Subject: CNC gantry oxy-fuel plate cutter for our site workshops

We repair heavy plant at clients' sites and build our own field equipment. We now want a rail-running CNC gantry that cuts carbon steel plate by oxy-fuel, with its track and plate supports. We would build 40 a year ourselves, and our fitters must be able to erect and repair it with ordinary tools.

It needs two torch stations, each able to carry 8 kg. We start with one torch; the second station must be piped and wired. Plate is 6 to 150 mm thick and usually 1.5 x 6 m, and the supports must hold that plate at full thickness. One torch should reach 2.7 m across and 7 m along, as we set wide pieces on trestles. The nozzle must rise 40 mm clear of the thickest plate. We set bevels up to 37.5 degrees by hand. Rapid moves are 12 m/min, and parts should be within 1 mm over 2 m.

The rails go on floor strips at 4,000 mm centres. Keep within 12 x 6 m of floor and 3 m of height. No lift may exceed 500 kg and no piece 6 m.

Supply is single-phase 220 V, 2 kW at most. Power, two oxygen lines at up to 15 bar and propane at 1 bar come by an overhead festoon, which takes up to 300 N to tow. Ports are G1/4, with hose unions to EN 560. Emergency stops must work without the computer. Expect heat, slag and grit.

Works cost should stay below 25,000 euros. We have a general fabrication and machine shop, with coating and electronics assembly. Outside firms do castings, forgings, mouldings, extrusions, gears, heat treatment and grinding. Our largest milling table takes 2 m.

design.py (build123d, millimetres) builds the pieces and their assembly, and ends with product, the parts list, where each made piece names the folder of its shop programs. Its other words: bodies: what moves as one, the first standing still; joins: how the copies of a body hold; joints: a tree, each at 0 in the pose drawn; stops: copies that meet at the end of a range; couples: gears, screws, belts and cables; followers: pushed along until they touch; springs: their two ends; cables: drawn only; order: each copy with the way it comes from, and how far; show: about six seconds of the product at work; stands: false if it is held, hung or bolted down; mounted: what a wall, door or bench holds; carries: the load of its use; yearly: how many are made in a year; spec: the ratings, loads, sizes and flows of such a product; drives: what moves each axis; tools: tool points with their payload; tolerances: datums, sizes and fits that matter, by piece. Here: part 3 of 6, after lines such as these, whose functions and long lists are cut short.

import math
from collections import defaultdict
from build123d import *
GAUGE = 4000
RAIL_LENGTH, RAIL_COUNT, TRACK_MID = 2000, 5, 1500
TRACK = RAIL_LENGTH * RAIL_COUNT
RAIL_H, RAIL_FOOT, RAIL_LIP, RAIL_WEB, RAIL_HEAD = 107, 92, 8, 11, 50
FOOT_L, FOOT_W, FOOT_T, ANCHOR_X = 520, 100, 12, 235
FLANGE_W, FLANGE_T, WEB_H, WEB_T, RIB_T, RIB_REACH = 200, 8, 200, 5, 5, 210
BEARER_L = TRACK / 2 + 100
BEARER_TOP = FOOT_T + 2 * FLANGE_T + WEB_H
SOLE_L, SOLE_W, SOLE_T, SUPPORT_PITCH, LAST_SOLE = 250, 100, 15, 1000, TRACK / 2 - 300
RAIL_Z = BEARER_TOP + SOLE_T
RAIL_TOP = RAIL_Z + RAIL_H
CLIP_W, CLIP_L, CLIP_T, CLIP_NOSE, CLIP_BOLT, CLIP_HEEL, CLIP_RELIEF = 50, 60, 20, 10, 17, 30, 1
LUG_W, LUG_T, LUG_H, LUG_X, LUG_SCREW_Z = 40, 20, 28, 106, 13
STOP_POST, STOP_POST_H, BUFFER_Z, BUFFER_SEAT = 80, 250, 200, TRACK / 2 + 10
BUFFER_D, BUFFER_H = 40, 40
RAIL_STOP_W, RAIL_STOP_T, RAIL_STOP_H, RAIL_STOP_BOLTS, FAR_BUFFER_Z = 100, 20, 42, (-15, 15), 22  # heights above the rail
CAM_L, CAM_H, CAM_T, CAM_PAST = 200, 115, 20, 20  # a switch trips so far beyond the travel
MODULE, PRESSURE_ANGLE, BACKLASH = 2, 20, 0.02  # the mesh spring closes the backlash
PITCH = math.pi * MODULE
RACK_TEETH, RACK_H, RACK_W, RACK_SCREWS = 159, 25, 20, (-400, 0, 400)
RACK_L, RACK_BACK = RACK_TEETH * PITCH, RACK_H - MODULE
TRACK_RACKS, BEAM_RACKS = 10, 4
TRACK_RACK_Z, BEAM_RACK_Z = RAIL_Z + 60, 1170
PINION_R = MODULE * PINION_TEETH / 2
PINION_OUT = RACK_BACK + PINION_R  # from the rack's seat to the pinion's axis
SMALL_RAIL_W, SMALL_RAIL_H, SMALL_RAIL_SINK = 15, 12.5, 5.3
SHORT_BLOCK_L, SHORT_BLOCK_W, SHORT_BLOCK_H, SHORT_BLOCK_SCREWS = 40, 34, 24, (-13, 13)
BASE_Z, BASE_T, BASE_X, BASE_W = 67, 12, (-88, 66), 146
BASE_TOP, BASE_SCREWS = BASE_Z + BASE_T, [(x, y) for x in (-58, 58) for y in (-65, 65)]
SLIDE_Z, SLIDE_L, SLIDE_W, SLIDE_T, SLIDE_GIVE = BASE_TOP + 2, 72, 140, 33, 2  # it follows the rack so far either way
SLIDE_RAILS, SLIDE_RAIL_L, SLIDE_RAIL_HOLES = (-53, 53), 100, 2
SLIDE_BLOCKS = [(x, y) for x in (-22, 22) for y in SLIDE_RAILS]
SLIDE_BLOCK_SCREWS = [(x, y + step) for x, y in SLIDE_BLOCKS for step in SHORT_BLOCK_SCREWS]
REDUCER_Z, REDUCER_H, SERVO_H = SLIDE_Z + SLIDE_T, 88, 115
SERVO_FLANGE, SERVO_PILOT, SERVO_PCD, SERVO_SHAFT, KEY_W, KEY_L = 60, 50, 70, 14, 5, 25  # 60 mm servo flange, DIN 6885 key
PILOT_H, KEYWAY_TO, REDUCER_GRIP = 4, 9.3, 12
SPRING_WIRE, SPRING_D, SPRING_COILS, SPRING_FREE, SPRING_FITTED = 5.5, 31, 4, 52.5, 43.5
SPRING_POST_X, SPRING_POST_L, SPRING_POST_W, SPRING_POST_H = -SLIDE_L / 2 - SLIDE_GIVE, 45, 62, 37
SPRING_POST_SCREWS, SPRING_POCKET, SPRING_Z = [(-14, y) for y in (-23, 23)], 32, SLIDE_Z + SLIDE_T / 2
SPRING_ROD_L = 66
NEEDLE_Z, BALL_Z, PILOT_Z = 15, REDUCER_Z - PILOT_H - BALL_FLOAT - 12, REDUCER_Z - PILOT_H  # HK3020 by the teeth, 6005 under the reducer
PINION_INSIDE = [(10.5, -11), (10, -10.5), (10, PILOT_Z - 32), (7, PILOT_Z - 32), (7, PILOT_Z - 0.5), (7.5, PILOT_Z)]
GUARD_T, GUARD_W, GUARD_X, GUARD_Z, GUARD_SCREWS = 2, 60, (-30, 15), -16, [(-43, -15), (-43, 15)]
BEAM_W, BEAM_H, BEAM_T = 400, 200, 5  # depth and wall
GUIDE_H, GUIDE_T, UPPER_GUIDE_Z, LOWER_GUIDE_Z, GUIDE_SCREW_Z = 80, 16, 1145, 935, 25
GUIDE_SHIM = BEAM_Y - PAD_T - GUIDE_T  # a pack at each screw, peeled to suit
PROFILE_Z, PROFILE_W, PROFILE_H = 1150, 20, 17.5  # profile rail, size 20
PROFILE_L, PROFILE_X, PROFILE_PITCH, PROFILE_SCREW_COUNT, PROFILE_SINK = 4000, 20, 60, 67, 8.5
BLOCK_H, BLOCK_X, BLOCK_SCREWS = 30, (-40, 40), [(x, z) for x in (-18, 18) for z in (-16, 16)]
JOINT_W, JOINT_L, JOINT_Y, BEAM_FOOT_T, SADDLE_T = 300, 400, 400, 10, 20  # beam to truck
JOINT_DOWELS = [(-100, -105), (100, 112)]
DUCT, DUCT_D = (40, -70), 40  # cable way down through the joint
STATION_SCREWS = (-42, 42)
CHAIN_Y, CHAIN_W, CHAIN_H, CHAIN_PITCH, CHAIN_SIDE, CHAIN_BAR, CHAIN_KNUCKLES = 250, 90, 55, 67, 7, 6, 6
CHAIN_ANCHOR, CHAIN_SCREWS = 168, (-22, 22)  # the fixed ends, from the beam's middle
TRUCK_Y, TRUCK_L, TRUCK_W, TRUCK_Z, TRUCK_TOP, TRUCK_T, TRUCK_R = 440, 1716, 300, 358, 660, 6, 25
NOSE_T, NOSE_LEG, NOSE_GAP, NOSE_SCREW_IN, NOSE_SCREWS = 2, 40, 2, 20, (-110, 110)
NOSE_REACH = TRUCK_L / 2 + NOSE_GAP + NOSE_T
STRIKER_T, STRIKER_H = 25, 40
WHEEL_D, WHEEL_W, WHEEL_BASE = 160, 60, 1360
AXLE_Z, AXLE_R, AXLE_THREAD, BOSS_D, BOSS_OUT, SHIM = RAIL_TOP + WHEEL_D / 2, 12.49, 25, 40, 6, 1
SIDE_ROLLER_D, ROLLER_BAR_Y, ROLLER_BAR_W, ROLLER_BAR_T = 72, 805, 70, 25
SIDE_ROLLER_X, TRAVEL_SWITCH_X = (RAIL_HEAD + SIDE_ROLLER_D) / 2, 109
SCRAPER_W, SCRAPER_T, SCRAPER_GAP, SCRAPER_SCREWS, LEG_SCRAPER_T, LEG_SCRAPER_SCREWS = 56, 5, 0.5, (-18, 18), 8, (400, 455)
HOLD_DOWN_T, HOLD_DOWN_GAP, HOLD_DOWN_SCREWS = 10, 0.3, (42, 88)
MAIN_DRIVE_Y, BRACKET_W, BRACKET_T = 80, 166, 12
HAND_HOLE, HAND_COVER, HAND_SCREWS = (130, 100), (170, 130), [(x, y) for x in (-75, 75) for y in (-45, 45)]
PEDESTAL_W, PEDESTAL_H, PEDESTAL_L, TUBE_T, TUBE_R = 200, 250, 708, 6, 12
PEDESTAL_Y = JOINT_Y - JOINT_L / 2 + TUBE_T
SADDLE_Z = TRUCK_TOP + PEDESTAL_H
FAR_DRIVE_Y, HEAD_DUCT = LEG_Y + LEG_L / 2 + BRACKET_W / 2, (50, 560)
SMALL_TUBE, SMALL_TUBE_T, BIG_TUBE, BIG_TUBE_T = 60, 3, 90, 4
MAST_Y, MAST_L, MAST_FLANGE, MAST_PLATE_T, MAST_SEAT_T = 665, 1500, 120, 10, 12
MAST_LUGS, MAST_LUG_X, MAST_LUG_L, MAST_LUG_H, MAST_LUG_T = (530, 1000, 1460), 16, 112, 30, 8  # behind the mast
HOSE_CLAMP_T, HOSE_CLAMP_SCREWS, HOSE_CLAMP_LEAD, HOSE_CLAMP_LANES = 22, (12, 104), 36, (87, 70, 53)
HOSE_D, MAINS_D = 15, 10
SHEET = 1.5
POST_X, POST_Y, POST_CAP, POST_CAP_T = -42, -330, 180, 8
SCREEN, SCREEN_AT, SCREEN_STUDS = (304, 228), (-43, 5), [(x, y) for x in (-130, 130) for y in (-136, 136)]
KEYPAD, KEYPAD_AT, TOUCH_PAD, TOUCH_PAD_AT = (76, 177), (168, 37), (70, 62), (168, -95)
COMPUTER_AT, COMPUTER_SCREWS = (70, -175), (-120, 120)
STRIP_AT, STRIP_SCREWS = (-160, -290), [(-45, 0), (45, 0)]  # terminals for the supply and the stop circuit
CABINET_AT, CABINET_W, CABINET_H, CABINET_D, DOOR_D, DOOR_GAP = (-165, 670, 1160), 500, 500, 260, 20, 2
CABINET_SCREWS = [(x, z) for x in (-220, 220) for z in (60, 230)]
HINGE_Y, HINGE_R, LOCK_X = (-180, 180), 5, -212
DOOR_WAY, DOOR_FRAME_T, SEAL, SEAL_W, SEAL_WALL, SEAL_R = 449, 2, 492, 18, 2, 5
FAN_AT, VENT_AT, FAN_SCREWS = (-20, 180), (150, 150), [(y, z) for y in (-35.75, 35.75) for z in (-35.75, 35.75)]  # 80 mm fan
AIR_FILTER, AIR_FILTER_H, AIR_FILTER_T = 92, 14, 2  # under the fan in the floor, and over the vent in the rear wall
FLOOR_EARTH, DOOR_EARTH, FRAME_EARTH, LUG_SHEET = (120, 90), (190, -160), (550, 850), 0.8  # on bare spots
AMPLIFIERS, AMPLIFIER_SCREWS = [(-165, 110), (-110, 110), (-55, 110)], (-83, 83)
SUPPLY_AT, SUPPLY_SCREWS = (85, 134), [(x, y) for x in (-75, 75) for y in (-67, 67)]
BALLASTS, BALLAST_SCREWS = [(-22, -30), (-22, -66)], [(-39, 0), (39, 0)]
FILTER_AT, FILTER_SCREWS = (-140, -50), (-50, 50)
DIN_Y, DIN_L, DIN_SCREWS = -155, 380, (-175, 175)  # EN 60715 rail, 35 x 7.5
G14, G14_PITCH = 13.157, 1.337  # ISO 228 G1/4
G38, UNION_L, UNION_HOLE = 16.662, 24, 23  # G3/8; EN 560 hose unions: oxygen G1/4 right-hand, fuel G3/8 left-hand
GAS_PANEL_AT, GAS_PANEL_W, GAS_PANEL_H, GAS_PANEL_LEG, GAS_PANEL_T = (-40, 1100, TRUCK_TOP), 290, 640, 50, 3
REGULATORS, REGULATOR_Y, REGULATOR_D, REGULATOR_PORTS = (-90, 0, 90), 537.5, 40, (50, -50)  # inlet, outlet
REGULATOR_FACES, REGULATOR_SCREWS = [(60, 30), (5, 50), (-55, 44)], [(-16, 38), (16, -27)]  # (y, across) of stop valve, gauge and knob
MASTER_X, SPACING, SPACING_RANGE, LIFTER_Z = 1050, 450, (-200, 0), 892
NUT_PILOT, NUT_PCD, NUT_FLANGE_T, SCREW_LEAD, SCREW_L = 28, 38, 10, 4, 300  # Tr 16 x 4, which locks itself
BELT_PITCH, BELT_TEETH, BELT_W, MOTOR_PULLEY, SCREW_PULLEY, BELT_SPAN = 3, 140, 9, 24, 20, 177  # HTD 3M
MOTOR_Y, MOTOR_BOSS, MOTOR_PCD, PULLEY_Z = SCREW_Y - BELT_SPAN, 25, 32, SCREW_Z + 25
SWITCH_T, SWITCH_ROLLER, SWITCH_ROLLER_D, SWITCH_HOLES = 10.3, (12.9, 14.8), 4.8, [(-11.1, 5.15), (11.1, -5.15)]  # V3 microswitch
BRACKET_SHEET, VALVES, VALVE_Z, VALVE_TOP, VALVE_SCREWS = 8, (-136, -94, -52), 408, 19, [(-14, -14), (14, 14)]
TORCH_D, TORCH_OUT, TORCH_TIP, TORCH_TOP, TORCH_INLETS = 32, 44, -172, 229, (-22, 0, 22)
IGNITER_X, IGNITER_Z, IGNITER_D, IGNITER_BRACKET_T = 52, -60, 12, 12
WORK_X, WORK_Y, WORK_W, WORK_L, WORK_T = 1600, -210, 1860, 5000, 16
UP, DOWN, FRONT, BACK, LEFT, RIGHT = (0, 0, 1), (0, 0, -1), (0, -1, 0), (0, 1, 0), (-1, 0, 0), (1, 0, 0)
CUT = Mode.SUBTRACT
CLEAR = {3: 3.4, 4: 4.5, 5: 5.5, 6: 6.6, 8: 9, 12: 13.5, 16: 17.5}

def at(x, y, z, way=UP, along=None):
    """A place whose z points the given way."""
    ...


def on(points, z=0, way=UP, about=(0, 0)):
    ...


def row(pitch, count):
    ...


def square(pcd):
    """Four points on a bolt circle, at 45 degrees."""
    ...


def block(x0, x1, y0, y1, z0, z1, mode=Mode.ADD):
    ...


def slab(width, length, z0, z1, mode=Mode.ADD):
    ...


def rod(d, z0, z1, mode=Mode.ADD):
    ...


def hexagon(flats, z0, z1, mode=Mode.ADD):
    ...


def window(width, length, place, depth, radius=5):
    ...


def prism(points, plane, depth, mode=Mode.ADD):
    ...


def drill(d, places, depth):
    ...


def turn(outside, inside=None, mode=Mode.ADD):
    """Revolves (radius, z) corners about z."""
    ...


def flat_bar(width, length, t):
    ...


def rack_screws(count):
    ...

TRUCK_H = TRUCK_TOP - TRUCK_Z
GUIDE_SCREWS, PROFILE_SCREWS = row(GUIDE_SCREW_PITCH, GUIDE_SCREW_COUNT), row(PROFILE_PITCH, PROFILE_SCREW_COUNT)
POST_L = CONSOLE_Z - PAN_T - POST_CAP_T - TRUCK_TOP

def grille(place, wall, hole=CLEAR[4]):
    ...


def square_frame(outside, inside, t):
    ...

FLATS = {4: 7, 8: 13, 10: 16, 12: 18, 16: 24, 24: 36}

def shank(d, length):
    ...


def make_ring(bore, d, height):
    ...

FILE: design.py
def make_guide_shim():
    with BuildPart() as pack:
        slab(60, 20, 0, GUIDE_SHIM)
        rod(CLEAR[8], 0, GUIDE_SHIM, CUT)
    return pack.part


def make_dowel(d, length):
    with BuildPart() as dowel:
        rod(d, 0, length)
        chamfer(dowel.edges().filter_by(GeomType.CIRCLE), d / 10)
    return dowel.part


def make_threaded_rod(d, length):
    with BuildPart() as stud:
        turn(shank(d, length))
    return stud.part


def make_clinch_stud():
    with BuildPart() as stud:
        turn([(2, 0), (2, 11.5), (1.5, 12)])
    return stud.part


def make_inner_ring(bore, d, width):
    return make_ring(bore, bore + 0.32 * (d - bore), width)


def make_outer_ring(bore, d, width):
    return make_ring(bore + 0.32 * (d - bore) + 0.06, d, width)


def make_key():
    with BuildPart() as key:
        with BuildSketch(Plane.YZ.offset(SERVO_SHAFT / 2 - 3)):
            SlotOverall(KEY_L, KEY_W, rotation=90)
        extrude(amount=KEY_W)
    return key.part


def make_anchor():  # stud, washer and nut as one, without the 125 in the floor
    with BuildPart() as anchor:
        rod(16, -FOOT_T, 30)
        rod(30, 0, 3)
        hexagon(FLATS[16], 3, 18)
    return anchor.part


def make_buffer():
    with BuildPart() as buffer:
        turn([*shank(8, 20), (BUFFER_D / 2, 0), (BUFFER_D / 2, BUFFER_H - 6), (BUFFER_D / 2 - 5, BUFFER_H)])
    return buffer.part


def make_star_knob(length):  # DIN 6336, 40 across, M8
    with BuildPart() as knob:
        turn([*shank(8, length), (7, 0), (7, 13), (20, 15), (20, 24), (17, 26)])
        with PolarLocations(24, 7):
            rod(14, 12, 26, CUT)
    return knob.part


def make_clamp_knob():
    with BuildPart() as knob:
        turn([*shank(8, 40), (9, 0), (9, 8), (24, 8), (25, 9), (25, 17), (24, 18)])
    return knob.part


def make_standoff(d, flats, height, stud):
    with BuildPart() as spacer:
        hexagon(flats, 0, height)
        rod(d, height - 6 if stud else 0, height, CUT)
        if stud:
            rod(d, -stud, 0)
    return spacer.part


def make_grommet(hole, wall, bore):
    lip = hole / 2 + 2.5
    with BuildPart() as grommet:
        turn([(lip, -wall - 2), (lip, -wall), (hole / 2, -wall), (hole / 2, 0), (lip, 0), (lip, 2)], [(bore / 2, -wall - 2), (bore / 2, 2)])
    return grommet.part


SLEEVE_L = 15


def make_duct_sleeve():  # its lip springs out behind the wall
    top = SLEEVE_L
    with BuildPart() as sleeve:
        turn([(DUCT_D / 2, 0), (DUCT_D / 2, top), (DUCT_D / 2 + 2, top), (DUCT_D / 2 - 1, top + 3)], [(DUCT_D / 2 - 2, 0), (DUCT_D / 2 - 2, top + 3)])
    return sleeve.part


def make_edge_trim():  # grips the edge that lies on z = 0
    with BuildPart() as trim:
        slab(BEAM_T + 4, 250, -10, 2)
        slab(BEAM_T - 0.2, 250, -10, 0, CUT)
    return trim.part


# ---------------------------------------------------------------- bought guides and drives


def make_rail():  # 24 kg/m section, its head machined to 50; five lengths drawn as one
    half = [(RAIL_FOOT / 2, 0), (RAIL_FOOT / 2, RAIL_LIP), (34, RAIL_LIP), (10, 17), (RAIL_WEB / 2, 25), (RAIL_WEB / 2, 72), (10, 79),
            (RAIL_HEAD / 2, 84), (RAIL_HEAD / 2, RAIL_H - 2), (RAIL_HEAD / 2 - 2, RAIL_H)]
    with BuildPart() as rail:
        prism(half + [(-x, z) for x, z in reversed(half)], Plane.XZ.offset(-TRACK / 2), TRACK)
        with Locations(*[(0, y, RAIL_H) for y in row(RAIL_LENGTH, RAIL_COUNT - 1)]):
            Box(RAIL_FOOT, 0.6, 1, mode=CUT)  # the joints
        drill(CLEAR[6], [at(RAIL_WEB / 2, y, TRACK_RACK_Z - RAIL_Z, RIGHT) for y in rack_screws(TRACK_RACKS)], RAIL_WEB)
    return rail.part


def make_rack(count):
    """Lengths of 999 set end to end; the pitch line lies on x, with a gap at each joint, and the teeth point to +y."""
    lean, root, end = math.tan(math.radians(PRESSURE_ANGLE)), -1.25 * MODULE, RACK_L / 2 - 0.1
    tooth = [(side * (PITCH / 4 - y * lean), y) for side, y in ((1, root), (1, MODULE), (-1, MODULE), (-1, root))]
    teeth = [(middle + x, y) for middle in reversed(row(PITCH, RACK_TEETH)) for x, y in tooth]
    outline = Wire.make_polygon([(x, y, -RACK_W / 2) for x, y in [(-end, -RACK_BACK), (end, -RACK_BACK), (end, root), *teeth, (-end, root)]])
    with BuildPart() as rack:
        extrude(Face(outline), amount=RACK_W, dir=UP, clean=False)
        drill(6, [at(x, -RACK_BACK, 0, FRONT) for x in RACK_SCREWS], 16)
    return Part([Pos(x, 0, 0) * rack.part.solid() for x in row(RACK_L, count)])


def make_stud_roller(d, width, stud, length, collar=0, collar_l=0):
    """KR cam follower under z = 0; a KRE has an eccentric collar, drawn in its middle setting."""
    with BuildPart() as roller:
        turn([(d / 2 - 1, -width - 1), (d / 2, -width), (d / 2, -2), (d / 2 - 1, -1), (0.33 * d, -1), (0.33 * d, 0), (stud / 2, 0),
              (stud / 2, length - 1), (stud / 2 - 1, length)])
        hexagon(stud / 2, -width - 1, -width / 2, CUT)
        if collar:
            rod(collar, 0, collar_l)
    return roller.part


def profile_section(width, height, length, play, mode):
    w, waist, h = width / 2 + play, 0.365 * width + play, height
    half = [(w, 0), (w, 0.45 * h), (waist, 0.58 * h), (waist, 0.68 * h), (w, 0.8 * h), (w, h - 1 + play), (w - 1, h + play)]
    prism(half + [(-y, z) for y, z in reversed(half)], Plane.YZ.offset(-length / 2), length, mode)


def make_profile_rail():
    with BuildPart() as rail:
        profile_section(PROFILE_W, PROFILE_H, PROFILE_L, 0, Mode.ADD)
        drill(6, [at(x, 0, PROFILE_H) for x in PROFILE_SCREWS], PROFILE_H)
        drill(9.5, [at(x, 0, PROFILE_H) for x in PROFILE_SCREWS], PROFILE_SINK)
    return rail.part


def make_guide_block():
    with BuildPart() as guide:
        slab(50.5, 44, 4.6, BLOCK_H)
        slab(77.5, 42.5, 4.6, BLOCK_H - 1.3)  # end caps and wipers
        profile_section(PROFILE_W, PROFILE_H, 77.5, 0.05, CUT)
        drill(5, on(BLOCK_SCREWS, BLOCK_H), 7)
    return guide.part


def make_small_rail(length, holes):
    with BuildPart() as rail:
        profile_section(SMALL_RAIL_W, SMALL_RAIL_H, length, 0, Mode.ADD)
        places = [at(x, 0, SMALL_RAIL_H) for x in row(PROFILE_PITCH, holes)]
        drill(CLEAR[4], places, SMALL_RAIL_H)
        drill(7.5, places, SMALL_RAIL_SINK)
    return rail.part


def make_short_block():  # its preloaded balls, which bridge the gap to the rail, are left off
    with BuildPart() as carriage:
        slab(23, SHORT_BLOCK_W, 4.5, SHORT_BLOCK_H)
        slab(SHORT_BLOCK_L, SHORT_BLOCK_W - 1, 4.5, SHORT_BLOCK_H - 1)  # end caps and wipers
        profile_section(SMALL_RAIL_W, SMALL_RAIL_H, SHORT_BLOCK_L, 0.03, CUT)
        drill(4, [at(0, y, SHORT_BLOCK_H) for y in SHORT_BLOCK_SCREWS], 6)
    return carriage.part


def make_servo_motor():  # its flange on z = 0, the shaft down
    with BuildPart() as motor:
        slab(SERVO_FLANGE, SERVO_FLANGE, 0, SERVO_H - 25)
        fillet(motor.edges().filter_by(Axis.Z), 3)
        with Locations(*square(SERVO_PCD + 8)):
            rod(18, 8, SERVO_H, CUT)  # room for the screws
        rod(54, SERVO_H - 25, SERVO_H)  # encoder
        rod(SERVO_PILOT, -3, 0)
        block(-22, 22, -12, 12, SERVO_H, SERVO_H + 8)  # power and encoder plugs
        drill(CLEAR[5], on(square(SERVO_PCD), 8), 8)
        rod(SERVO_SHAFT + 0.1, -3, 80, CUT)
        rod(31, 14.9, 70.1, CUT)
    return motor.part


def make_servo_rotor():
    with BuildPart() as rotor:
        rod(SERVO_SHAFT, -30, 79)
        rod(30, 15, 70)
    return rotor.part


HUB_SCREW = at(11.5, -4, REDUCER_H - 12, FRONT)


def make_reducer():  # its output flange on z = 0
    with BuildPart() as case:
        slab(SERVO_FLANGE, SERVO_FLANGE, 0, 10)
        slab(SERVO_FLANGE, SERVO_FLANGE, REDUCER_H - 28, REDUCER_H)
        fillet(case.edges().filter_by(Axis.Z), 3)
        rod(SERVO_FLANGE - 1, 0, REDUCER_H)
        rod(SERVO_PILOT - 0.03, -PILOT_H, 0)
        rod(41, -PILOT_H, -2, CUT)
        rod(20.1, -PILOT_H, 30, CUT)
        rod(44, 19.9, 30.1, CUT)
        drill(SERVO_PILOT + 0.04, [at(0, 0, REDUCER_H)], 4)
        drill(37, [at(0, 0, REDUCER_H)], 22)
        drill(28.1, [at(0, 0, REDUCER_H)], 58)
        drill(8, [HUB_SCREW * Pos(0, 0, SERVO_FLANGE / 2)], SERVO_FLANGE / 2)  # for the key that shuts the hub
        drill(5, on(square(SERVO_PCD), REDUCER_H) + on(square(SERVO_PCD), 10), 10)
    return case.part


def make_reducer_input():  # slit clamping hub and sun shaft
    with BuildPart() as hub:
        turn([(5, 22.2), (5, 30.3), (14, 30.3), (14, REDUCER_H - 20), (18, REDUCER_H - 20), (18, REDUCER_H - 5)])
        drill(SERVO_SHAFT, [at(0, 0, REDUCER_H)], 31)
        block(0, 18, -0.5, 0.5, REDUCER_H - 26, REDUCER_H, CUT)
        with Locations(HUB_SCREW):
            turn([(2, -12), (2, -4), (2.25, -4), (2.25, 0), (3.75, 0), (3.75, 15)], mode=CUT)
    return hub.part


KEY_Z = -PILOT_H - 15


def make_reducer_output():  # planet carrier and keyed shaft
    with BuildPart() as shaft:
        turn([(6.5, -PILOT_H - 30), (6.99, -PILOT_H - 29.5), (6.99, -PILOT_H), (10, -PILOT_H), (10, 20), (21.5, 20), (21.5, 30)])
        with Locations((0, 0, KEY_Z)):
            add(make_key(), mode=CUT)
        drill(5, [at(0, 0, -PILOT_H - 30, DOWN)], 14)
        drill(10.2, [at(0, 0, 30)], 8)
    return shaft.part


def make_lead_screw():  # hangs from its shoulder at z = 0; its journals are k5
    with BuildPart() as screw:
        turn([(4.5, -SCREW_L - 11), (5.005, -SCREW_L - 10.5), (5.005, -SCREW_L), (7.2, -SCREW_L), (8, 0.8 - SCREW_L), (8, -0.5), (7.5, 0), (6.005, 0), (6.005, 14),
              (6, 15), (6, 25), (5, 25), (5, 42.5), (4.5, 43)])
    return screw.part


def make_bearing_nut():  # locked by a screw of its own
    with BuildPart() as nut:
        turn([(8.5, 0), (8.5, 0.5), (11, 0.5), (11, 8)], [(6, 0), (6, 8)])
        with PolarLocations(11, 4):
            slab(4, 3, 0.5, 8, CUT)
    return nut.part


def make_lead_nut():
    with BuildPart() as nut:
        rod(48, 0, NUT_FLANGE_T)
        slab(48, 40, 0, NUT_FLANGE_T, Mode.INTERSECT)
        rod(NUT_PILOT - 0.03, -40, 0)
        rod(16.4, -40, NUT_FLANGE_T, CUT)
        drill(CLEAR[5], on(square(NUT_PCD), NUT_FLANGE_T), NUT_FLANGE_T)
    return nut.part


def make_lifter_motor():
    with BuildPart() as motor:
        turn([(7, -110.5), (7, -108.5), (20, -108.5), (20.9, -107.5), (20.9, -42), (20, -41.5), (21, -41), (21, 0), (MOTOR_BOSS / 2, 0), (MOTOR_BOSS / 2, 2.5)])
        drill(4, on(square(MOTOR_PCD)), 8)
        rod(8.1, -8, 3, CUT)
    return motor.part


def make_lifter_motor_shaft():
    with BuildPart() as shaft:
        turn([(4, -8), (4, 21.6), (3.6, 22)])
        block(3, 4, -4, 4, 6, 22, CUT)
    return shaft.part


def pitch_radius(teeth):
    return teeth * BELT_PITCH / (2 * math.pi)


BELT_LAND, PULLEY_HUB, PULLEY_L = 0.38, 7.5, 20.2


def make_pulley(teeth, bore):
    rim = pitch_radius(teeth) - BELT_LAND
    with BuildPart() as pulley:
        rod(2 * rim, PULLEY_HUB, PULLEY_L)
        with PolarLocations(rim - 0.3, teeth):
            rod(1.9, PULLEY_HUB, PULLEY_L, CUT)
        rod(2 * rim + 4, PULLEY_HUB, PULLEY_HUB + 1.2)
        rod(2 * rim + 4, PULLEY_L - 1.2, PULLEY_L)
        rod(18, 0, PULLEY_HUB)
        rod(bore, 0, PULLEY_L, CUT)
        drill(4, [at(9, 0, PULLEY_HUB / 2, RIGHT)], 9)
    return pulley.part

def make_belt():  # from the screw's pulley to the motor's; its teeth are left off
    def loop(out, mode):
        a, b = pitch_radius(SCREW_PULLEY) + out, pitch_radius(MOTOR_PULLEY) + out
        lean = (b - a) / BELT_SPAN
        x = math.sqrt(1 - lean ** 2)
        with BuildSketch() as outline:
            with BuildLine():
                near = ThreePointArc((a * x, a * lean), (0, a), (-a * x, a * lean))
                far = ThreePointArc((-b * x, b * lean - BELT_SPAN), (0, -b - BELT_SPAN), (b * x, b * lean - BELT_SPAN))
                Line(near @ 1, far @ 0)
                Line(far @ 1, near @ 0)
            make_face()
        extrude(outline.sketch, amount=BELT_W / 2, both=True, mode=mode)

    with BuildPart() as belt:
        loop(0.8, Mode.ADD)
        loop(-BELT_LAND, CUT)
    return belt.part


def make_chain_link(end=False):
    """Energy chain link about its middle, y toward the inside of the bend; its stop lugs are left off"""
    pivot, inside, plate, edge = CHAIN_PITCH / 2, CHAIN_W / 2 - CHAIN_SIDE, CHAIN_SIDE / 2 - 0.3, CHAIN_H / 2
    with BuildPart() as link:
        for side in (-1, 1):
            for x, z in ((pivot, inside), (-pivot, CHAIN_W / 2 - plate)):
                block(0, x, -edge, edge, side * z, side * (z + plate))
                with Locations((x, 0, 0)):
                    rod(CHAIN_H, side * z, side * (z + plate))
            slab(CHAIN_PITCH - CHAIN_H - 2, CHAIN_H, side * inside, side * CHAIN_W / 2)
            with Locations((pivot, 0, 0)):
                rod(36, side * inside, side * CHAIN_W / 2)
        drill(30, [at(pivot, 0, CHAIN_W / 2)], CHAIN_W)  # the hollow pivots
        drill(37.2, [at(-pivot, 0, CHAIN_W / 2)], CHAIN_W)
        for y in [CHAIN_BAR / 2 - edge] if end else row(CHAIN_H - CHAIN_BAR - 3, 2):
            block(-12, 12, y - CHAIN_BAR / 2, y + CHAIN_BAR / 2, 0.5 - inside, inside - 0.5)
            block(-4, 4, y - CHAIN_BAR / 2, y + CHAIN_BAR / 2, -inside, inside)
        if end:
            for z in row(16, 5):  # the comb that hoses and cables are tied to, so that their unions and plugs take no pull
                block(-24, 24, -edge, CHAIN_BAR - edge, z - 4, z + 4)
            drill(CLEAR[5], [at(0, -edge, z, FRONT) for z in CHAIN_SCREWS], CHAIN_BAR)
    return link.part


# ---------------------------------------------------------------- bought gas parts


def barb(z, bore=8, hose=15):
    """A hose tail from z up, in its crimped ferrule."""
    r, sleeve = bore / 2, hose / 2
    return [(sleeve + 0.8, z), (sleeve + 0.8, z + 18), (sleeve, z + 18), (sleeve, z + 1), (r, z + 1), (r, z + 8), (r + 0.5, z + 8), (r, z + 15), (r + 0.5, z + 15), (r - 0.3, z + 22)]


def pilot_tail(z):
    """The tail for the pilot hose, toward -y."""
    with Locations(at(0, 0, z, FRONT)):
        turn([(4, 0), (4, 12), *barb(12, 5, 10)])
        rod(3, 0, 34, CUT)


def union(z, fuel):
    """From z up: an EN 560 nipple, its swivel nut and the hose's tail, drawn done up; a left-hand nut is notched."""
    turn([(6, z), (6, z + UNION_L), *barb(z + UNION_L)])
    hexagon(17, z, z + 6)
    hexagon(19 if fuel else 17, z + 9, z + UNION_L - 1)
    if fuel:
        turn([(12, z + 15), (12, z + 17)], [(9.8, z + 15), (9.8, z + 17)], CUT)


def make_hose_fitting(fuel=False):  # seals on its port's face by a captive ring
    with BuildPart() as fitting:
        rod(G14, -8, 0)
        union(0, fuel)
        rod(6, -8, UNION_L + 22, CUT)
    return fitting.part


def make_hose_clamp():  # its two halves are drawn as one
    with BuildPart() as clamp:
        block(-HOSE_CLAMP_T, 0, 4, MAST_LUG_L, -MAST_LUG_H / 2, MAST_LUG_H / 2)
        drill(HOSE_D, [at(-HOSE_CLAMP_T / 2, y, MAST_LUG_H / 2) for y in HOSE_CLAMP_LANES], MAST_LUG_H)
        drill(MAINS_D, [at(-HOSE_CLAMP_T / 2, HOSE_CLAMP_LEAD, MAST_LUG_H / 2)], MAST_LUG_H)
        drill(CLEAR[6], [at(0, y, 0, RIGHT) for y in HOSE_CLAMP_SCREWS], HOSE_CLAMP_T)
    return clamp.part


def make_tow_eye():  # DIN 580, M12
    with BuildPart() as eye:
        turn([*shank(12, 20.5), (15, 0), (15, 6), (8, 10)])
        with Locations(at(0, 0, 26, RIGHT)):
            rod(54, -5, 5)
            rod(30, -5, 5, CUT)
        turn([(30, -2), (30, 0)], [(6, -2), (6, 0)], CUT)
    return eye.part


TEE_H, TEE_TAIL, PILOT_TAIL = 22, 7, 224


def make_fuel_tee():
    with BuildPart() as tee:
        rod(G38, -8, 0)
        slab(21, 21, 0, TEE_H)
        pilot_tail(TEE_TAIL)
        drill(G38, [at(0, 0, TEE_H)], 10)
        rod(6, -8, TEE_H, CUT)
    return tee.part


def make_gallery_plug():
    with BuildPart() as plug:
        turn([*shank(G14, 8), (9, 0), (9, 3)])
        hexagon(6, -3, 3, CUT)
    return plug.part


def make_regulator():  # behind its panel, through which stop valve, gauge and knob stand; both ports are in its back
    with BuildPart() as regulator:
        slab(46, 160, -REGULATOR_D, 0)
        for y, d in REGULATOR_FACES:
            with Locations((0, y, 0)):
                turn([(d / 3, 0), (d / 3, 20), (d / 2, 20), (d / 2, 40), (d / 2 - 2, 42)])
        drill(5, on(REGULATOR_SCREWS), 12)
        ports = [at(0, y, -REGULATOR_D, DOWN) for y in REGULATOR_PORTS]
        drill(G14, ports, 10)
        drill(6, ports, 24)
        drill(6, [at(0, REGULATOR_PORTS[0], -REGULATOR_D / 2, BACK)], REGULATOR_PORTS[0] - REGULATOR_PORTS[1])
    return regulator.part


def make_gas_valve():  # the inlet and two fixing threads are in its back; the outlet points up
    with BuildPart() as valve:
        slab(38, 34, -VALVE_TOP, VALVE_TOP)
        ports = [at(0, 17, 0, BACK), at(0, 0, VALVE_TOP)]
        drill(G14, ports, 9)
        drill(6, ports, 22)
        drill(4, [at(x, 17, z, BACK) for x, z in VALVE_SCREWS], 10)
    return valve.part


def make_valve_coil():
    with BuildPart() as coil:
        block(-19, 19, -52, -17, -19, 19)
        fillet(coil.edges().filter_by(Axis.Y), 12)
        block(-8, 8, -47, -27, 19, 28)  # plug
    return coil.part


def make_torch():  # z = 0 is the middle of the clamp
    with BuildPart() as torch:
        rod(TORCH_D, -110, TORCH_TOP - 34)
        hexagon(27, -128, -110)
        slab(66, 36, TORCH_TOP - 34, TORCH_TOP)
        with Locations(*[at(x, -18, TORCH_TOP - 17, FRONT) for x in TORCH_INLETS]):  # needle valves
            rod(10, 0, 16)
            rod(20, 16, 25)
        drill(G38, [at(TORCH_INLETS[0], 0, TORCH_TOP)], 10)  # fuel, left-hand
        drill(G14, [at(x, 0, TORCH_TOP) for x in TORCH_INLETS[1:]], 10)
        slab(50, 6, TORCH_TOP - 16, TORCH_TOP - 9, CUT)  # its three gas ways as one
        rod(6, -128, TORCH_TOP - 12, CUT)
    return torch.part


def make_nozzle():
    with BuildPart() as nozzle:
        turn([(4.5, TORCH_TIP), (8, TORCH_TIP + 22), (8, -128)], [(1, TORCH_TIP), (3, -128)])
    return nozzle.part


ARRESTOR_L = 30


def make_arrestor(fuel=False):
    r = (G38 if fuel else G14) / 2
    with BuildPart() as arrestor:
        turn([(r, -8), (r, 0), (10, 0), (10, ARRESTOR_L)])
        union(ARRESTOR_L, fuel)
        rod(6, -8, ARRESTOR_L + UNION_L + 22, CUT)
    return arrestor.part


def make_igniter():  # pilot burner with its spark electrode, aimed at the nozzle
    with BuildPart() as igniter:
        rod(IGNITER_D, -35, 200)
        with Locations(Pos(0, 0, -30) * Rot(0, 35, 0)):
            rod(16, -45, 8)
        with Locations(at(0, 0, -18, RIGHT)):
            rod(9, 0, 32)
    return igniter.part


def make_igniter_valve():
    with BuildPart() as valve:
        rod(22, 200, 235)
        pilot_tail(PILOT_TAIL)
    return valve.part


def make_work_plate():
    return flat_bar(WORK_W, WORK_L, WORK_T)


# ---------------------------------------------------------------- bought electrics; panel parts seat on z = 0


def make_proximity_switch():  # senses toward +z
    with BuildPart() as switch:
        turn([(4, -60), (4, -50), (6, -50), (6, -0.5), (5.5, 0)])
    return switch.part


def make_microswitch():  # its roller lever lies toward +y
    x, y = SWITCH_ROLLER
    with BuildPart() as switch:
        slab(27.8, 15.9, 0, SWITCH_T)
        prism([(-12, 7.5), (x, y - 3), (x, y - 2), (-12, 9)], Plane.XY.offset(3), 4.4)
        with Locations((x, y, 0)):
            rod(SWITCH_ROLLER_D, 3.5, 6.8)
        block(-9.25, -8.75, -16, 0, 2.75, 7.55)  # common tab
        for tab in (4.5, -1.5):
            block(0, 22, tab - 0.25, tab + 0.25, 2.75, 7.55)
        drill(3.1, on(SWITCH_HOLES, SWITCH_T), SWITCH_T)
    return switch.part


def make_toggle():  # comes from behind the panel
    with BuildPart() as toggle:
        slab(17.5, 29, -20, 0)
        turn([(6, 0), (6, 12), (2, 12), (3, 28), (2, 29.5)])
    return toggle.part


def panel_unit(head):
    """A 22 mm control with the given head; its contacts lie in the barrel."""
    with BuildPart() as unit:
        turn([(10, -45), (10, -14), (11, -14), (11, 0), *head])
    return unit.part


def make_push_button():
    return panel_unit([(14.5, 0), (14.5, 9), (11, 10), (11, 13)])


def make_stop_button():
    return panel_unit([(14.75, 0), (14.75, 11), (9, 11), (9, 20), (20, 20), (20, 31), (14, 39)])


def make_feed_knob():
    return panel_unit([(16, 0), (16, 4), (12, 5), (11, 22)])


def make_usb_socket():
    with BuildPart() as socket:
        add(panel_unit([(13.5, 0), (13.5, 3)]))
        slab(13, 6, -8, 3, CUT)
    return socket.part


def make_isolator():
    with BuildPart() as isolator:
        add(panel_unit([(17, 0), (17, 14)]))
        slab(48, 48, 0, 6)
        slab(36, 9, 14, 28)
    return isolator.part


def make_stop_station():
    with BuildPart() as station:
        slab(68, 68, 0, 50)
        fillet(station.edges().filter_by(Axis.Z), 6)
        slab(24, 98, 0, 4)
        drill(CLEAR[4], [at(0, y, 4) for y in STATION_SCREWS], 4)
    return station.part


def make_stop_station_head():
    with BuildPart() as head:
        turn([(14.75, 50), (14.75, 61), (9, 61), (9, 70), (20, 70), (20, 81), (14, 89)])
    return head.part


def make_socket(d):  # from behind the panel
    r = d / 2
    with BuildPart() as socket:
        turn([(r, -8.5), (r, -2.5), (r + 2, -2.5), (r + 2, 0), (r, 0), (r, 13)])
        rod(d - 3, 4, 13, CUT)
        block(r - 2.5, r - 1, -1, 1, 4, 13)  # key
    return socket.part


PLUG_L = 46


def make_plug(d):
    r = d / 2
    with BuildPart() as plug:
        turn([(r + 1.5, 5), (r + 1.5, 17), (r - 0.5, 18), (r - 0.5, 36), (0.7 * r, 38), (0.7 * r, PLUG_L)])
        rod(d, 5, 13, CUT)
    return plug.part


def make_gland(d, length):
    with BuildPart() as gland:
        turn([(d / 2, -8), (d / 2, 0), (d / 2 + 1, 0), (d / 2 + 1, length - 6), (d / 2 - 1, length)])
        hexagon(d + 4, 0, 5)
        rod(10, -8, length, CUT)
    return gland.part


def make_earth_lug():  # its barrel lies toward +y
    with BuildPart() as lug:
        rod(8, 0, LUG_SHEET)
        block(-2, 2, 0, 10, 0, LUG_SHEET)
        with Locations(at(0, 0, 2.4, BACK)):
            rod(4.5, 7, 18)
        rod(4.3, 0, LUG_SHEET, CUT)
    return lug.part


def make_display():  # open frame, behind the bezel
    with BuildPart() as display:
        slab(326, 252, -35, 0)
        slab(290, 288, -2, 0)
        slab(SCREEN[0] - 10, SCREEN[1] - 10, -6, 0, CUT)
        drill(CLEAR[4], on(SCREEN_STUDS), 2)
    return display.part


def make_display_glass():
    return flat_bar(SCREEN[0] - 14, SCREEN[1] - 14, 3)


def make_keypad():
    with BuildPart() as keypad:
        slab(*KEYPAD, 0, 1.5)
        with GridLocations(17, 19, 4, 9):
            slab(13, 14, 1.5, 2.2)
    return keypad.part


def make_touch_pad():
    return flat_bar(*TOUCH_PAD, 2)


def eared_case(size, screws):
    """A case on a base plate with a screw hole in each ear."""
    slab(*size[:2], 0, size[2])
    slab(max(size[0], 2 * screws[1][0] + 14), max(size[1], 2 * screws[1][1] + 14), 0, 2)
    drill(CLEAR[4], on(screws, 2), 2)


def make_computer():
    with BuildPart() as computer:
        eared_case((220, 130, 70), [(x, 0) for x in COMPUTER_SCREWS])
        with GridLocations(16, 1, 12, 1):
            slab(8, 130, 60, 70, CUT)  # cooling fins
    return computer.part


def make_servo_amplifier():
    with BuildPart() as amplifier:
        eared_case((42, 150, 130), [(0, y) for y in AMPLIFIER_SCREWS])
        with GridLocations(20, 70, 2, 2):
            slab(12, 40, 130, 142)  # plugs: mains, motor, command, encoder
    return amplifier.part


def make_mains_filter():
    with BuildPart() as case:
        eared_case((84, 55, 40), [(x, 0) for x in FILTER_SCREWS])
    return case.part


def make_power_supply():
    with BuildPart() as supply:
        eared_case((225, 124, 35), SUPPLY_SCREWS)
        block(-112.5, -92, -45, 45, 16, 35, CUT)  # terminal step
    return supply.part


def make_fan():
    with BuildPart() as fan:
        slab(80, 80, 0, 25)
        fillet(fan.edges().filter_by(Axis.Z), 4)
        rod(76, 0, 25, CUT)
        rod(34, 1, 24)
        with Locations((0, 0, 12.5)), PolarLocations(27, 7):
            Box(24, 20, 1.5, rotation=(45, 0, 0))
        drill(3.4, on(FAN_SCREWS, 25), 25)
    return fan.part


def make_fan_guard():
    with BuildPart() as guard:
        slab(80, 80, 0, SHEET)
        fillet(guard.edges().filter_by(Axis.Z), 4)
        for y in row(9, 7):
            window(72, 7, at(0, y, SHEET), SHEET, 3)
        drill(CLEAR[4], on(FAN_SCREWS, SHEET), SHEET)
    return guard.part


def make_filter_holder():
    with BuildPart() as holder:
        slab(AIR_FILTER, AIR_FILTER, 0, AIR_FILTER_H)
        for size in ((AIR_FILTER + 1.6, 60), (60, AIR_FILTER + 1.6)):  # catches for the louvre
            slab(*size, AIR_FILTER_H - 8, AIR_FILTER_H - 6)
        window(AIR_FILTER - 4, AIR_FILTER - 4, Pos(0, 0, AIR_FILTER_H), AIR_FILTER_H - AIR_FILTER_T, 2)
        grille(Pos(0, 0, AIR_FILTER_T), AIR_FILTER_T)
    return holder.part


def make_filter_mat():
    with BuildPart() as mat:
        slab(AIR_FILTER - 4, AIR_FILTER - 4, 0, AIR_FILTER_H - AIR_FILTER_T)
        fillet(mat.edges().filter_by(Axis.Z), 2)
        drill(9, on(FAN_SCREWS, 0, DOWN), 4)  # where the screws' heads dent it
    return mat.part


def make_filter_louvre():
    half = AIR_FILTER / 2
    with BuildPart() as louvre:
        slab(AIR_FILTER + 4, AIR_FILTER + 4, 0, 2)
        for y in row(9, 9):
            window(78, 6, at(0, y, 2), 2, 2)
        for side in (-1, 1):
            hook = [(side * (half + x), z) for x, z in ((0.9, 0), (2, 0), (2, -11), (1, -11), (0.1, -8.6), (0.1, -8), (0.9, -8))]
            for plane in (Plane.XZ, Plane.YZ):
                prism(hook, plane.offset(-8), 16)
    return louvre.part


def make_door_seal():  # a hollow D, 28 high when free, drawn as the shut door squeezes it
    height = DOOR_D + DOOR_GAP - SHEET + 0.4
    with BuildPart() as seal:
        add(square_frame(SEAL, SEAL - 2 * SEAL_W, height))
        with Locations((0, 0, -SEAL_WALL)):
            add(square_frame(SEAL - 2 * SEAL_WALL, SEAL - 2 * (SEAL_W - SEAL_WALL), height - 2 * SEAL_WALL), mode=CUT)
        for inset in (SEAL_WALL, 0):
            fillet(seal.edges().filter_by_position(Axis.Z, inset - height - 0.1, inset - height + 0.1), SEAL_R - inset)
        drill(3, [at(0, SEAL / 2 - SEAL_W, -height / 2, FRONT)], SEAL_WALL)  # vent
    return seal.part


def make_ballast_resistor():
    with BuildPart() as resistor:
        eared_case((65, 28, 25), BALLAST_SCREWS)
    return resistor.part


def make_terminal_strip():
    with BuildPart() as strip:
        eared_case((72, 30, 20), STRIP_SCREWS)
        drill(4, [at(x, y, 20) for x in row(11, 6) for y in (-8, 8)], 5)
    return strip.part


def make_din_rail():
    half = [(13.5, 0), (13.5, 6.5), (17.5, 6.5), (17.5, 7.5), (12.5, 7.5), (12.5, 1)]
    with BuildPart() as rail:
        prism(half + [(-y, z) for y, z in reversed(half)], Plane.YZ.offset(-DIN_L / 2), DIN_L)
        drill(CLEAR[4], [at(x, 0, 1) for x in DIN_SCREWS], 1)
    return rail.part


def make_din_unit(width, length, height, poles):
    """A device whose foot snaps over the rail's lips, with a terminal at each end of each pole."""
    with BuildPart() as unit:
        slab(width, length, 4, 0.7 * height)
        slab(width, length / 2, 4, height)
        slab(width, 35, 6.5, 7.5, CUT)
        slab(width, 33.8, 4, 6.5, CUT)
        drill(4, [at(x, y, 0.7 * height) for x in row(width / poles, poles) for y in row(0.76 * length, 2)], 5)
    return unit.part


def make_hinge_pin_leaf():  # weld-on, lift-off; the pin stands along z
    with BuildPart() as leaf:
        block(-HINGE_R, 0, HINGE_R + 0.5, 20, -25, 25)
        block(-HINGE_R, 0, 0, 20, -25, 0)
        rod(2 * HINGE_R, -25, 0)
        rod(5, 0, 18)
    return leaf.part


def make_hinge_door_leaf():
    with BuildPart() as leaf:
        block(-HINGE_R, 0, -18, -HINGE_R - 0.5, -25, 25)
        block(-HINGE_R, 0, -18, 0, 0, 25)
        rod(2 * HINGE_R, 0, 25)
        rod(5.1, 0, 19, CUT)
    return leaf.part


LOCK_GRIP = DOOR_D + DOOR_GAP + DOOR_FRAME_T


def make_lock_barrel():
    with BuildPart() as barrel:
        turn([(9.5, 0.1 - LOCK_GRIP), (9.5, 0), (11.5, 0), (11.5, 2.5)], [(6.55, 0.1 - LOCK_GRIP), (6.55, 2.5)])
    return barrel.part


def make_lock_handle():
    with BuildPart() as handle:
        turn([(6.5, -LOCK_GRIP), (6.5, 2.6), (10, 2.6), (10, 7)])
        slab(7, 40, 7, 22)
        slab(8, 8, -LOCK_GRIP - 3, -LOCK_GRIP)
    return handle.part


def make_lock_cam():
    with BuildPart() as cam:
        block(-33, 9, -8, 8, -LOCK_GRIP - 2, -LOCK_GRIP)
        slab(8, 8, -LOCK_GRIP - 2, -LOCK_GRIP, CUT)
    return cam.part


# ---------------------------------------------------------------- layout, in the order of assembly

PLACES, BODIES = defaultdict(list), {"frame": []}
JOINS, ORDER, JOINTS, STOPS, COUPLES, FOLLOWERS, SPRINGS, DRIVES, TOOLS = [], [], [], [], [], [], [], [], []
FITTINGS = ("Hose fitting", "Hose fitting", "Fuel fitting")  # cutting oxygen, preheat oxygen, fuel
LOWERED = [[0, 0, 200]]


def join(first, second, how="weld"):
    JOINS.extend([a, b, how] for a in first for b in second)


class Bench:
    """Pieces that go together in one frame and on one body: in place, or aside as a group with steps of its own."""

    def __init__(self, body, frame=Location(), steps=ORDER):
        self.body, self.frame, self.steps = body, frame, steps

    def view(self, frame=Location(), body=None):
        return Bench(body or self.body, self.frame * frame, self.steps)

    def aside(self, frame=Location(), body=None):
        return Bench(body or self.body, self.frame * frame, [])

    def point(self, x=0, y=0, z=0):
        return [round(v, 3) for v in (self.frame * Pos(x, y, z)).position]

    def way(self, way, place=Location()):
        return [round(v, 6) + 0 for v in (self.frame * place * Pos(way)).position - (self.frame * place).position]

    def put(self, piece, *places, way=None, travel=150, to=(), by="weld", with_last=False):
        """Adds copies, which come from the way given or along their own z, and joins them to others."""
        names, moves = [], defaultdict(list)
        for place in places or [Location()]:
            PLACES[piece].append(self.frame * place)
            names.append(f"{piece}-{len(PLACES[piece])}")
            moves[tuple(self.way(way) if way else self.way(UP, place))].append(names[-1])
        BODIES.setdefault(self.body, []).extend(names)
        if with_last:
            self.steps[-1]["put"] += names
        else:
            self.steps += [{"put": batch, "from": list(move), "travel": travel} for move, batch in moves.items()]
        join(names, to, by)
        return names

    def take(self, name, group, way, travel):
        ORDER.append({"group": name, "steps": group.steps})
        self.steps.append({"put": ["@" + name], "from": self.way(way), "travel": travel})

    def came(self, **how):
        """Gives the last step another way in than a straight one."""
        self.steps[-1] = {"put": self.steps[-1]["put"], **how}

    def joint(self, name, kind, body, place, axis, **more):
        JOINTS.append({"name": name, "type": kind, "on": self.body, "moves": body, "at": self.point(*place), "axis": self.way(axis), **more})


def lay_track(line, cams=(), stops=()):
    """One line of track about its middle; its rack faces -x. Its buffers stand on posts past its ends, or on stops so far from its middle."""
    sides = (Rot(), Rot(0, 0, 180))
    feet = {y: line.put("Foot plate", Pos(0, y, 0)) for y in row(SUPPORT_PITCH, TRACK // SUPPORT_PITCH)}
    bearers = {}
    for half in (-1, 1):
        y = half * BEARER_L / 2
        low = line.put("Bearer flange", Pos(0, y, FOOT_T), to=[foot[0] for place, foot in feet.items() if place * half > 0])
        web = line.put("Bearer web", Pos(0, y, FOOT_T + FLANGE_T), to=low)
        bearers[half] = low + web + line.put("Bearer flange", Pos(0, y, BEARER_TOP - FLANGE_T), to=web)
    for a, b in zip(bearers[-1], bearers[1]):
        join([a], [b])
    for y, foot in feet.items():
        line.put("Bearer rib", *[Pos(0, y, FOOT_T) * side for side in sides], way=FRONT, to=foot + bearers[math.copysign(1, y)][1:2])
    soles = [Pos(0, max(-LAST_SOLE, min(y, LAST_SOLE)), RAIL_Z) for y in row(SUPPORT_PITCH, TRACK // SUPPORT_PITCH + 1)]
    for sole in soles:
        plate = line.put("Sole plate", sole * Pos(0, 0, -SOLE_T), to=bearers[math.copysign(1, sole.position.Y)][2:])
        line.put("Adjuster lug", *[sole * side * Pos(LUG_X, 0, 0) for side in sides], to=plate)
    if not stops:
        for half, side in zip((1, -1), sides):
            line.put("Stop post", side * Pos(0, BUFFER_SEAT + STOP_POST / 2, BEARER_TOP), to=bearers[half][2:])
    for y in cams:
        line.put("Limit cam", Pos(FLANGE_W / 2 + CAM_T / 2, y, BEARER_TOP - FLANGE_T), to=bearers[math.copysign(1, y)][2:])
    line.put("Anchor", *[Pos(x, y, FOOT_T) for y in feet for x in row(2 * ANCHOR_X, 2)])
    guide = line.aside()  # rails and racks are laid length by length
    rail = guide.put("Rail", Pos(0, 0, RAIL_Z))
    rack = guide.put("Track rack", at(-RAIL_WEB / 2 - RACK_BACK, 0, TRACK_RACK_Z, UP, BACK), way=LEFT)
    guide.put("Cap screw M6x25", *[at(RAIL_WEB / 2, y, TRACK_RACK_Z, RIGHT) for y in rack_screws(TRACK_RACKS)])
    line.take(f"{rail[0]} with rack", guide, UP, 300)
    clips = [sole * side * Pos(RAIL_FOOT / 2, 0, 0) for sole in soles for side in sides]
    line.put("Rail clip", *clips, travel=25)
    line.put("Washer M12", *[clip * Pos(CLIP_BOLT, 0, CLIP_T) for clip in clips])
    line.put("Bolt M12x35", *[clip * Pos(CLIP_BOLT, 0, CLIP_T + 2.5) for clip in clips])
    line.put("Bolt M12x35", *[clip * at(CLIP_W - CLIP_NOSE + 35, 0, LUG_SCREW_Z, RIGHT) for clip in clips])
    if stops:
        for side, y in zip(sides, stops):
            stop = line.view(side * Pos(0, y, RAIL_TOP))
            stop.put("Rail stop", way=BACK, travel=1000)
            stop.put("Bolt M10x45", *[Pos(x, RAIL_STOP_T / 2, 45) for x in RAIL_STOP_BOLTS])
            stop.put("Buffer", at(0, 0, FAR_BUFFER_Z, FRONT))
    else:
        line.put("Buffer", *[side * at(0, BUFFER_SEAT, BEARER_TOP + BUFFER_Z, FRONT) for side in sides])
        line.put("Nut M8", *[side * at(0, BUFFER_SEAT + TUBE_T, BEARER_TOP + BUFFER_Z, BACK) for side in sides], travel=20)
    return rail[0], rack[0]


def fit_wheel(truck, name, kind, width, place, rail):
    """A wheel on its bearings goes up between the bosses, and the axle through all."""
    fixed = truck.aside(place)
    rim = fixed.view(body=name)
    wheel = rim.put("Wheel")
    fixed.put("Wheel spacer")
    for side in (at(0, 0, 15), at(0, 0, -15, DOWN)):
        rim.put("Wheel bearing outer", side, to=wheel, by="press")
        fixed.put("Wheel bearing inner", side, with_last=True)
        fixed.put("Axle shim", side * Pos(0, 0, 15))  # chosen to suit the welded gap
    truck.take(name, fixed, DOWN, 250)
    hub, end = truck.view(place), width / 2 + BOSS_OUT
    hub.put(f"{kind} axle", travel=350)
    for face in (at(0, 0, -end, DOWN), at(0, 0, end)):
        hub.put("Keeper washer", face)
        hub.put("Bolt M12x25", face * Pos(0, 0, 3))
    hub.joint(name, "hinge", name, (0, 0, 0), UP)
    COUPLES.append({"follows": name, "drive": "travel", "between": [wheel[0], rail], "friction": True})


def fit_small_rail(bench, piece, holes):
    bench.put(piece)
    bench.put("Cap screw M4x16", *[Pos(x, 0, SMALL_RAIL_H - SMALL_RAIL_SINK) for x in row(PROFILE_PITCH, holes)])


def fit_drive(bench, frame, name, axis, rack, rack_joint, unit_way=LOWERED, screw_way=LOWERED, motor_way=LOWERED):
    """Servo, reducer and pinion on their sprung slide; rack_joint: how far along its y a joint of the rack lies."""
    base = bench.aside(frame)
    slide = base.view(body=f"{name} slide")
    phase = Rot(0, 0, math.degrees(rack_joint / PINION_R))
    shaft = base.view(phase, f"{name} pinion")
    rotor = base.view(body=f"{name} rotor")
    face, top = Pos(0, 0, REDUCER_Z), Pos(0, 0, REDUCER_Z + REDUCER_H)
    body = slide.put("Drive slide", Pos(0, 0, SLIDE_Z))
    quill = slide.put("Quill", to=body, by="press")
    slide.put("Pinion needle bearing", Pos(0, 0, NEEDLE_Z), way=DOWN, to=quill, by="press")
    slide.put("Pinion bearing outer", Pos(0, 0, BALL_Z))  # a push fit; it floats between the quill's shoulder and the reducer's pilot
    ring = shaft.put("Pinion bearing inner", Pos(0, 0, BALL_Z), with_last=True)
    pinion = shaft.put("Pinion", way=DOWN, to=ring, by="press")  # while the inner ring can be backed from above
    reducer = slide.aside(face)
    keyed, sun = reducer.view(phase, shaft.body), reducer.view(body=rotor.body)
    reducer.put("Reducer")
    output = keyed.put("Reducer output", with_last=True)
    hub = sun.put("Reducer input", with_last=True)
    sun.put("Cap screw M4x10", HUB_SCREW)
    keyed.put("Key", Pos(0, 0, KEY_Z), way=RIGHT, to=output, by="press")
    slide.take(f"{name} reducer", reducer, UP, 150)
    slide.put("Cap screw M5x20", *on(square(SERVO_PCD), REDUCER_Z - REDUCER_GRIP, DOWN))
    shaft.put("End washer", at(0, 0, PINION_INSIDE[2][1], DOWN))
    shaft.put("Cap screw M5x16", at(0, 0, PINION_INSIDE[2][1] - 1.5, DOWN))
    bed = base.aside()
    bed.put("Drive base", Pos(0, 0, BASE_Z))
    for y in SLIDE_RAILS:
        fit_small_rail(bed.view(Pos(0, y, BASE_TOP)), "Slide rail", SLIDE_RAIL_HOLES)
    for place in on(SLIDE_BLOCKS, BASE_TOP):
        bed.view(body=slide.body).put("Slide block", place, way=RIGHT)
    base.take(f"{name} bed", bed, DOWN, 150)
    slide.put("Cap screw M4x16", *on(SLIDE_BLOCK_SCREWS, REDUCER_Z))
    base.put("Pinion guard", way=DOWN)
    base.put("Button screw M5x8", *on(GUARD_SCREWS, BASE_Z - GUARD_T, DOWN))

    def on_rod(x):
        return at(x, 0, SPRING_Z, LEFT)

    edge, behind_post = -SLIDE_L / 2, SPRING_POST_X - SPRING_POST_L - SLIDE_GIVE
    slide.put("Spring rod", on_rod(edge + 8 - SPRING_ROD_L))
    spring = base.put("Mesh spring", on_rod(edge))
    post = base.put("Spring post", Pos(SPRING_POST_X, 0, BASE_TOP), way=LEFT)
    # The first nut draws the spring together for fitting. Both are then locked clear of the post, so that the spring bears on the teeth.
    depth_nut = slide.put("Thin nut M8", on_rod(behind_post))
    slide.put("Thin nut M8", on_rod(behind_post - 4))
    base.put("Cap screw M8x45", *on(SPRING_POST_SCREWS, BASE_TOP + SPRING_POST_H, about=(SPRING_POST_X, 0)))
    seated = bench.view(frame)
    seated.take(f"{name} drive", base, UP, 400)
    seated.came(path=unit_way)
    seated.put("Cap screw M6x20" if axis == "travel" else "Cap screw M6x25", *on(BASE_SCREWS, BASE_TOP))
    seated.came(path=screw_way)
    motor = seated.view(top, slide.body).put("Servo motor") + seated.view(top, rotor.body).put("Servo rotor", to=hub, by="clamp", with_last=True)
    seated.came(path=motor_way)
    seated.view(top, slide.body).put("Cap screw M5x16", *on(square(SERVO_PCD), 8))

    base.joint(f"{name} mesh", "slide", slide.body, (0, 0, BASE_TOP + SMALL_RAIL_H), RIGHT, range=[-SLIDE_GIVE, SLIDE_GIVE])
    slide.joint(shaft.body, "hinge", shaft.body, (0, 0, REDUCER_Z), UP)
    slide.joint(rotor.body, "hinge", rotor.body, (0, 0, REDUCER_Z + REDUCER_H), UP)
    STOPS.extend([{"joint": f"{name} mesh", "at": SLIDE_GIVE, "between": depth_nut + post}, {"joint": f"{name} mesh", "at": -SLIDE_GIVE, "between": body + post}])
    FOLLOWERS.append({"joint": f"{name} mesh", "between": [pinion[0], rack], "toward": 1})
    SPRINGS.append({"copy": spring[0], "from": [base.body, base.point(edge - SPRING_FITTED, 0, SPRING_Z)], "to": [slide.body, base.point(edge, 0, SPRING_Z)]})
    COUPLES.extend([{"follows": shaft.body, "drive": axis, "ratio": -sum(base.way(BACK)) * math.degrees(1 / PINION_R), "between": [pinion[0], rack]},
                    {"follows": rotor.body, "drive": shaft.body, "ratio": 30, "between": hub + output, "unit": True}])
    # 1.27 N m x 30 x 0.94 on a radius of 20; the amplifier limits the peak to the reducer's 60 N m
    DRIVES.append({"joint": axis, "by": motor, "rated": 1790, "peak": 3000, "speed": 200, "brake": False})


def shut_hand_hole(bench, place):
    cover = bench.view(place)
    cover.put("Hand hole cover")
    cover.put("Button screw M5x8", *on(HAND_SCREWS, NOSE_T))


def bosses(place):
    return place * at(0, 0, -WHEEL_W / 2 - SHIM, DOWN), place * at(0, 0, WHEEL_W / 2 + SHIM)


def tube_caps(truck, front, rear, x, z, length, tube_copy):
    truck.put(front, at(x, PEDESTAL_Y, z, FRONT), to=tube_copy)
    truck.put(rear, at(x, PEDESTAL_Y + length, z, BACK), to=tube_copy)


MAIN_DRIVE = Pos(-RAIL_WEB / 2 - PINION_OUT, MAIN_DRIVE_Y, TRACK_RACK_Z)
FAR_DRIVE = Pos(GAUGE + RAIL_WEB / 2 + PINION_OUT, FAR_DRIVE_Y, TRACK_RACK_Z) * Rot(0, 0, 180)
CROSS_DRIVE = Pos(0, GUIDE_T + PINION_OUT, BEAM_RACK_Z - LIFTER_Z) * Rot(0, 0, -90)
GAS_PANEL = at(*GAS_PANEL_AT, LEFT, FRONT)
BEAM_JOINTS = [(Pos(0, JOINT_Y, 0), Rot(), 1), (Pos(GAUGE, JOINT_Y, 0), Rot(0, 180, 0), -1)]  # the far plates lie turned over

def build_main_truck(gantry, rail):
    truck = gantry.aside()
    middle = truck.view(Pos(0, TRUCK_Y, TRUCK_Z))
    ends = [middle.view(Rot(0, 0, angle)) for angle in (0, 180)]
    axles = [at(0, TRUCK_Y + y, AXLE_Z, RIGHT) for y in row(WHEEL_BASE, 2)]
    outer = middle.put("Truck outer half")
    hood = outer + middle.put("Truck inner half", way=RIGHT, to=outer)
    for place in axles:
        for boss, half in zip(bosses(place), hood):
            truck.put("Truck boss", boss, to=[half])
    for end in ends:
        end.put("Roller bar", Pos(0, -ROLLER_BAR_Y, ROLLER_BAR_T / 2) * Rot(0, 180 * (end is ends[1]), 0), way=DOWN, to=hood)
        end.put("Striker", Pos(0, (STRIKER_T - TRUCK_L) / 2 - NOSE_GAP + 0.5, BEARER_TOP + BUFFER_Z - TRUCK_Z - STRIKER_H / 2), way=FRONT, to=hood)
    truck.put("Main drive bracket", MAIN_DRIVE * Pos(0, 0, BASE_Z), way=DOWN, to=hood)
    pedestal = truck.put("Pedestal", Pos(0, PEDESTAL_Y, SADDLE_Z), to=hood)
    tube_caps(truck, "Pedestal cap", "Pedestal cap", 0, SADDLE_Z - PEDESTAL_H / 2, PEDESTAL_L, pedestal)
    saddle = truck.put("Saddle", Pos(0, JOINT_Y, SADDLE_Z + SADDLE_T / 2), to=pedestal)
    truck.put("Mast seat", Pos(0, MAST_Y, SADDLE_Z), to=pedestal)
    truck.put("Gas panel", GAS_PANEL, way=UP, to=outer)
    for x, _ in CABINET_SCREWS[::2]:
        arm = truck.view(at(-PEDESTAL_W / 2, CABINET_AT[1] + x, SADDLE_Z - SMALL_TUBE / 2, LEFT, FRONT))
        arm.put("Arm strip", travel=250, to=arm.put("Cabinet arm", to=pedestal))
    post = truck.put("Console post", Pos(POST_X, POST_Y, TRUCK_TOP), to=outer)
    truck.put("Post cap", Pos(POST_X, POST_Y, TRUCK_TOP + POST_L), to=post)
    for name, place in zip(("front wheel", "rear wheel"), axles):
        fit_wheel(truck, name, "Truck", TRUCK_W, place, rail)
    for y in row(2 * ROLLER_BAR_Y, 2):
        middle.put("Side roller", Pos(SIDE_ROLLER_X, y, 0), way=DOWN)
        middle.put("Eccentric side roller", Pos(-SIDE_ROLLER_X, y, 0), way=DOWN)
        middle.put("Thin nut M24", *[Pos(x, y, ROLLER_BAR_T) for x in row(2 * SIDE_ROLLER_X, 2)], travel=100)
        middle.put("Proximity switch", at(TRAVEL_SWITCH_X, y, -20, DOWN))
        middle.put("Thin nut M12", at(TRAVEL_SWITCH_X, y, 0, DOWN))
    for end in ends:
        face = -ROLLER_BAR_Y - ROLLER_BAR_W / 2
        end.put("Truck scraper", Pos(0, face, RAIL_TOP + SCRAPER_GAP - TRUCK_Z), way=FRONT)
        end.put("Cap screw M6x16", *[at(x, face - SCRAPER_T, ROLLER_BAR_T / 2, FRONT) for x in SCRAPER_SCREWS])
    truck.put("Duct sleeve", Pos(DUCT[0], JOINT_Y + DUCT[1], TRUCK_TOP + TUBE_T - SLEEVE_L), way=DOWN, travel=350)
    truck.put("Joint dowel", *on(JOINT_DOWELS, SADDLE_Z + 2, about=(0, JOINT_Y)), to=saddle, by="press")
    gantry.take("main truck", truck, UP, 300)
    rear = gantry.view(Pos(0, TRUCK_Y + ROLLER_BAR_Y + ROLLER_BAR_W / 2, 0))
    rear.put("Hold-down", Pos(0, 0, RAIL_TOP), way=BACK)
    rear.came(path=[[0, 50, 0], [200, 0, 0]])
    rear.put("Bolt M8x20", *[at(x, HOLD_DOWN_T, TRUCK_Z + ROLLER_BAR_T / 2, BACK) for x in HOLD_DOWN_SCREWS])
    for angle in (0, 180):
        end = gantry.view(Pos(0, TRUCK_Y, TRUCK_Z) * Rot(0, 0, angle))
        end.put("Nose cover", at(0, -NOSE_REACH, TRUCK_H / 2, BACK), way=FRONT)
        end.put("Button screw M5x8", *[at(side * (TRUCK_W / 2 + NOSE_T), NOSE_SCREW_IN - TRUCK_L / 2, TRUCK_H / 2 + z, (side, 0, 0)) for side in (-1, 1) for z in NOSE_SCREWS])
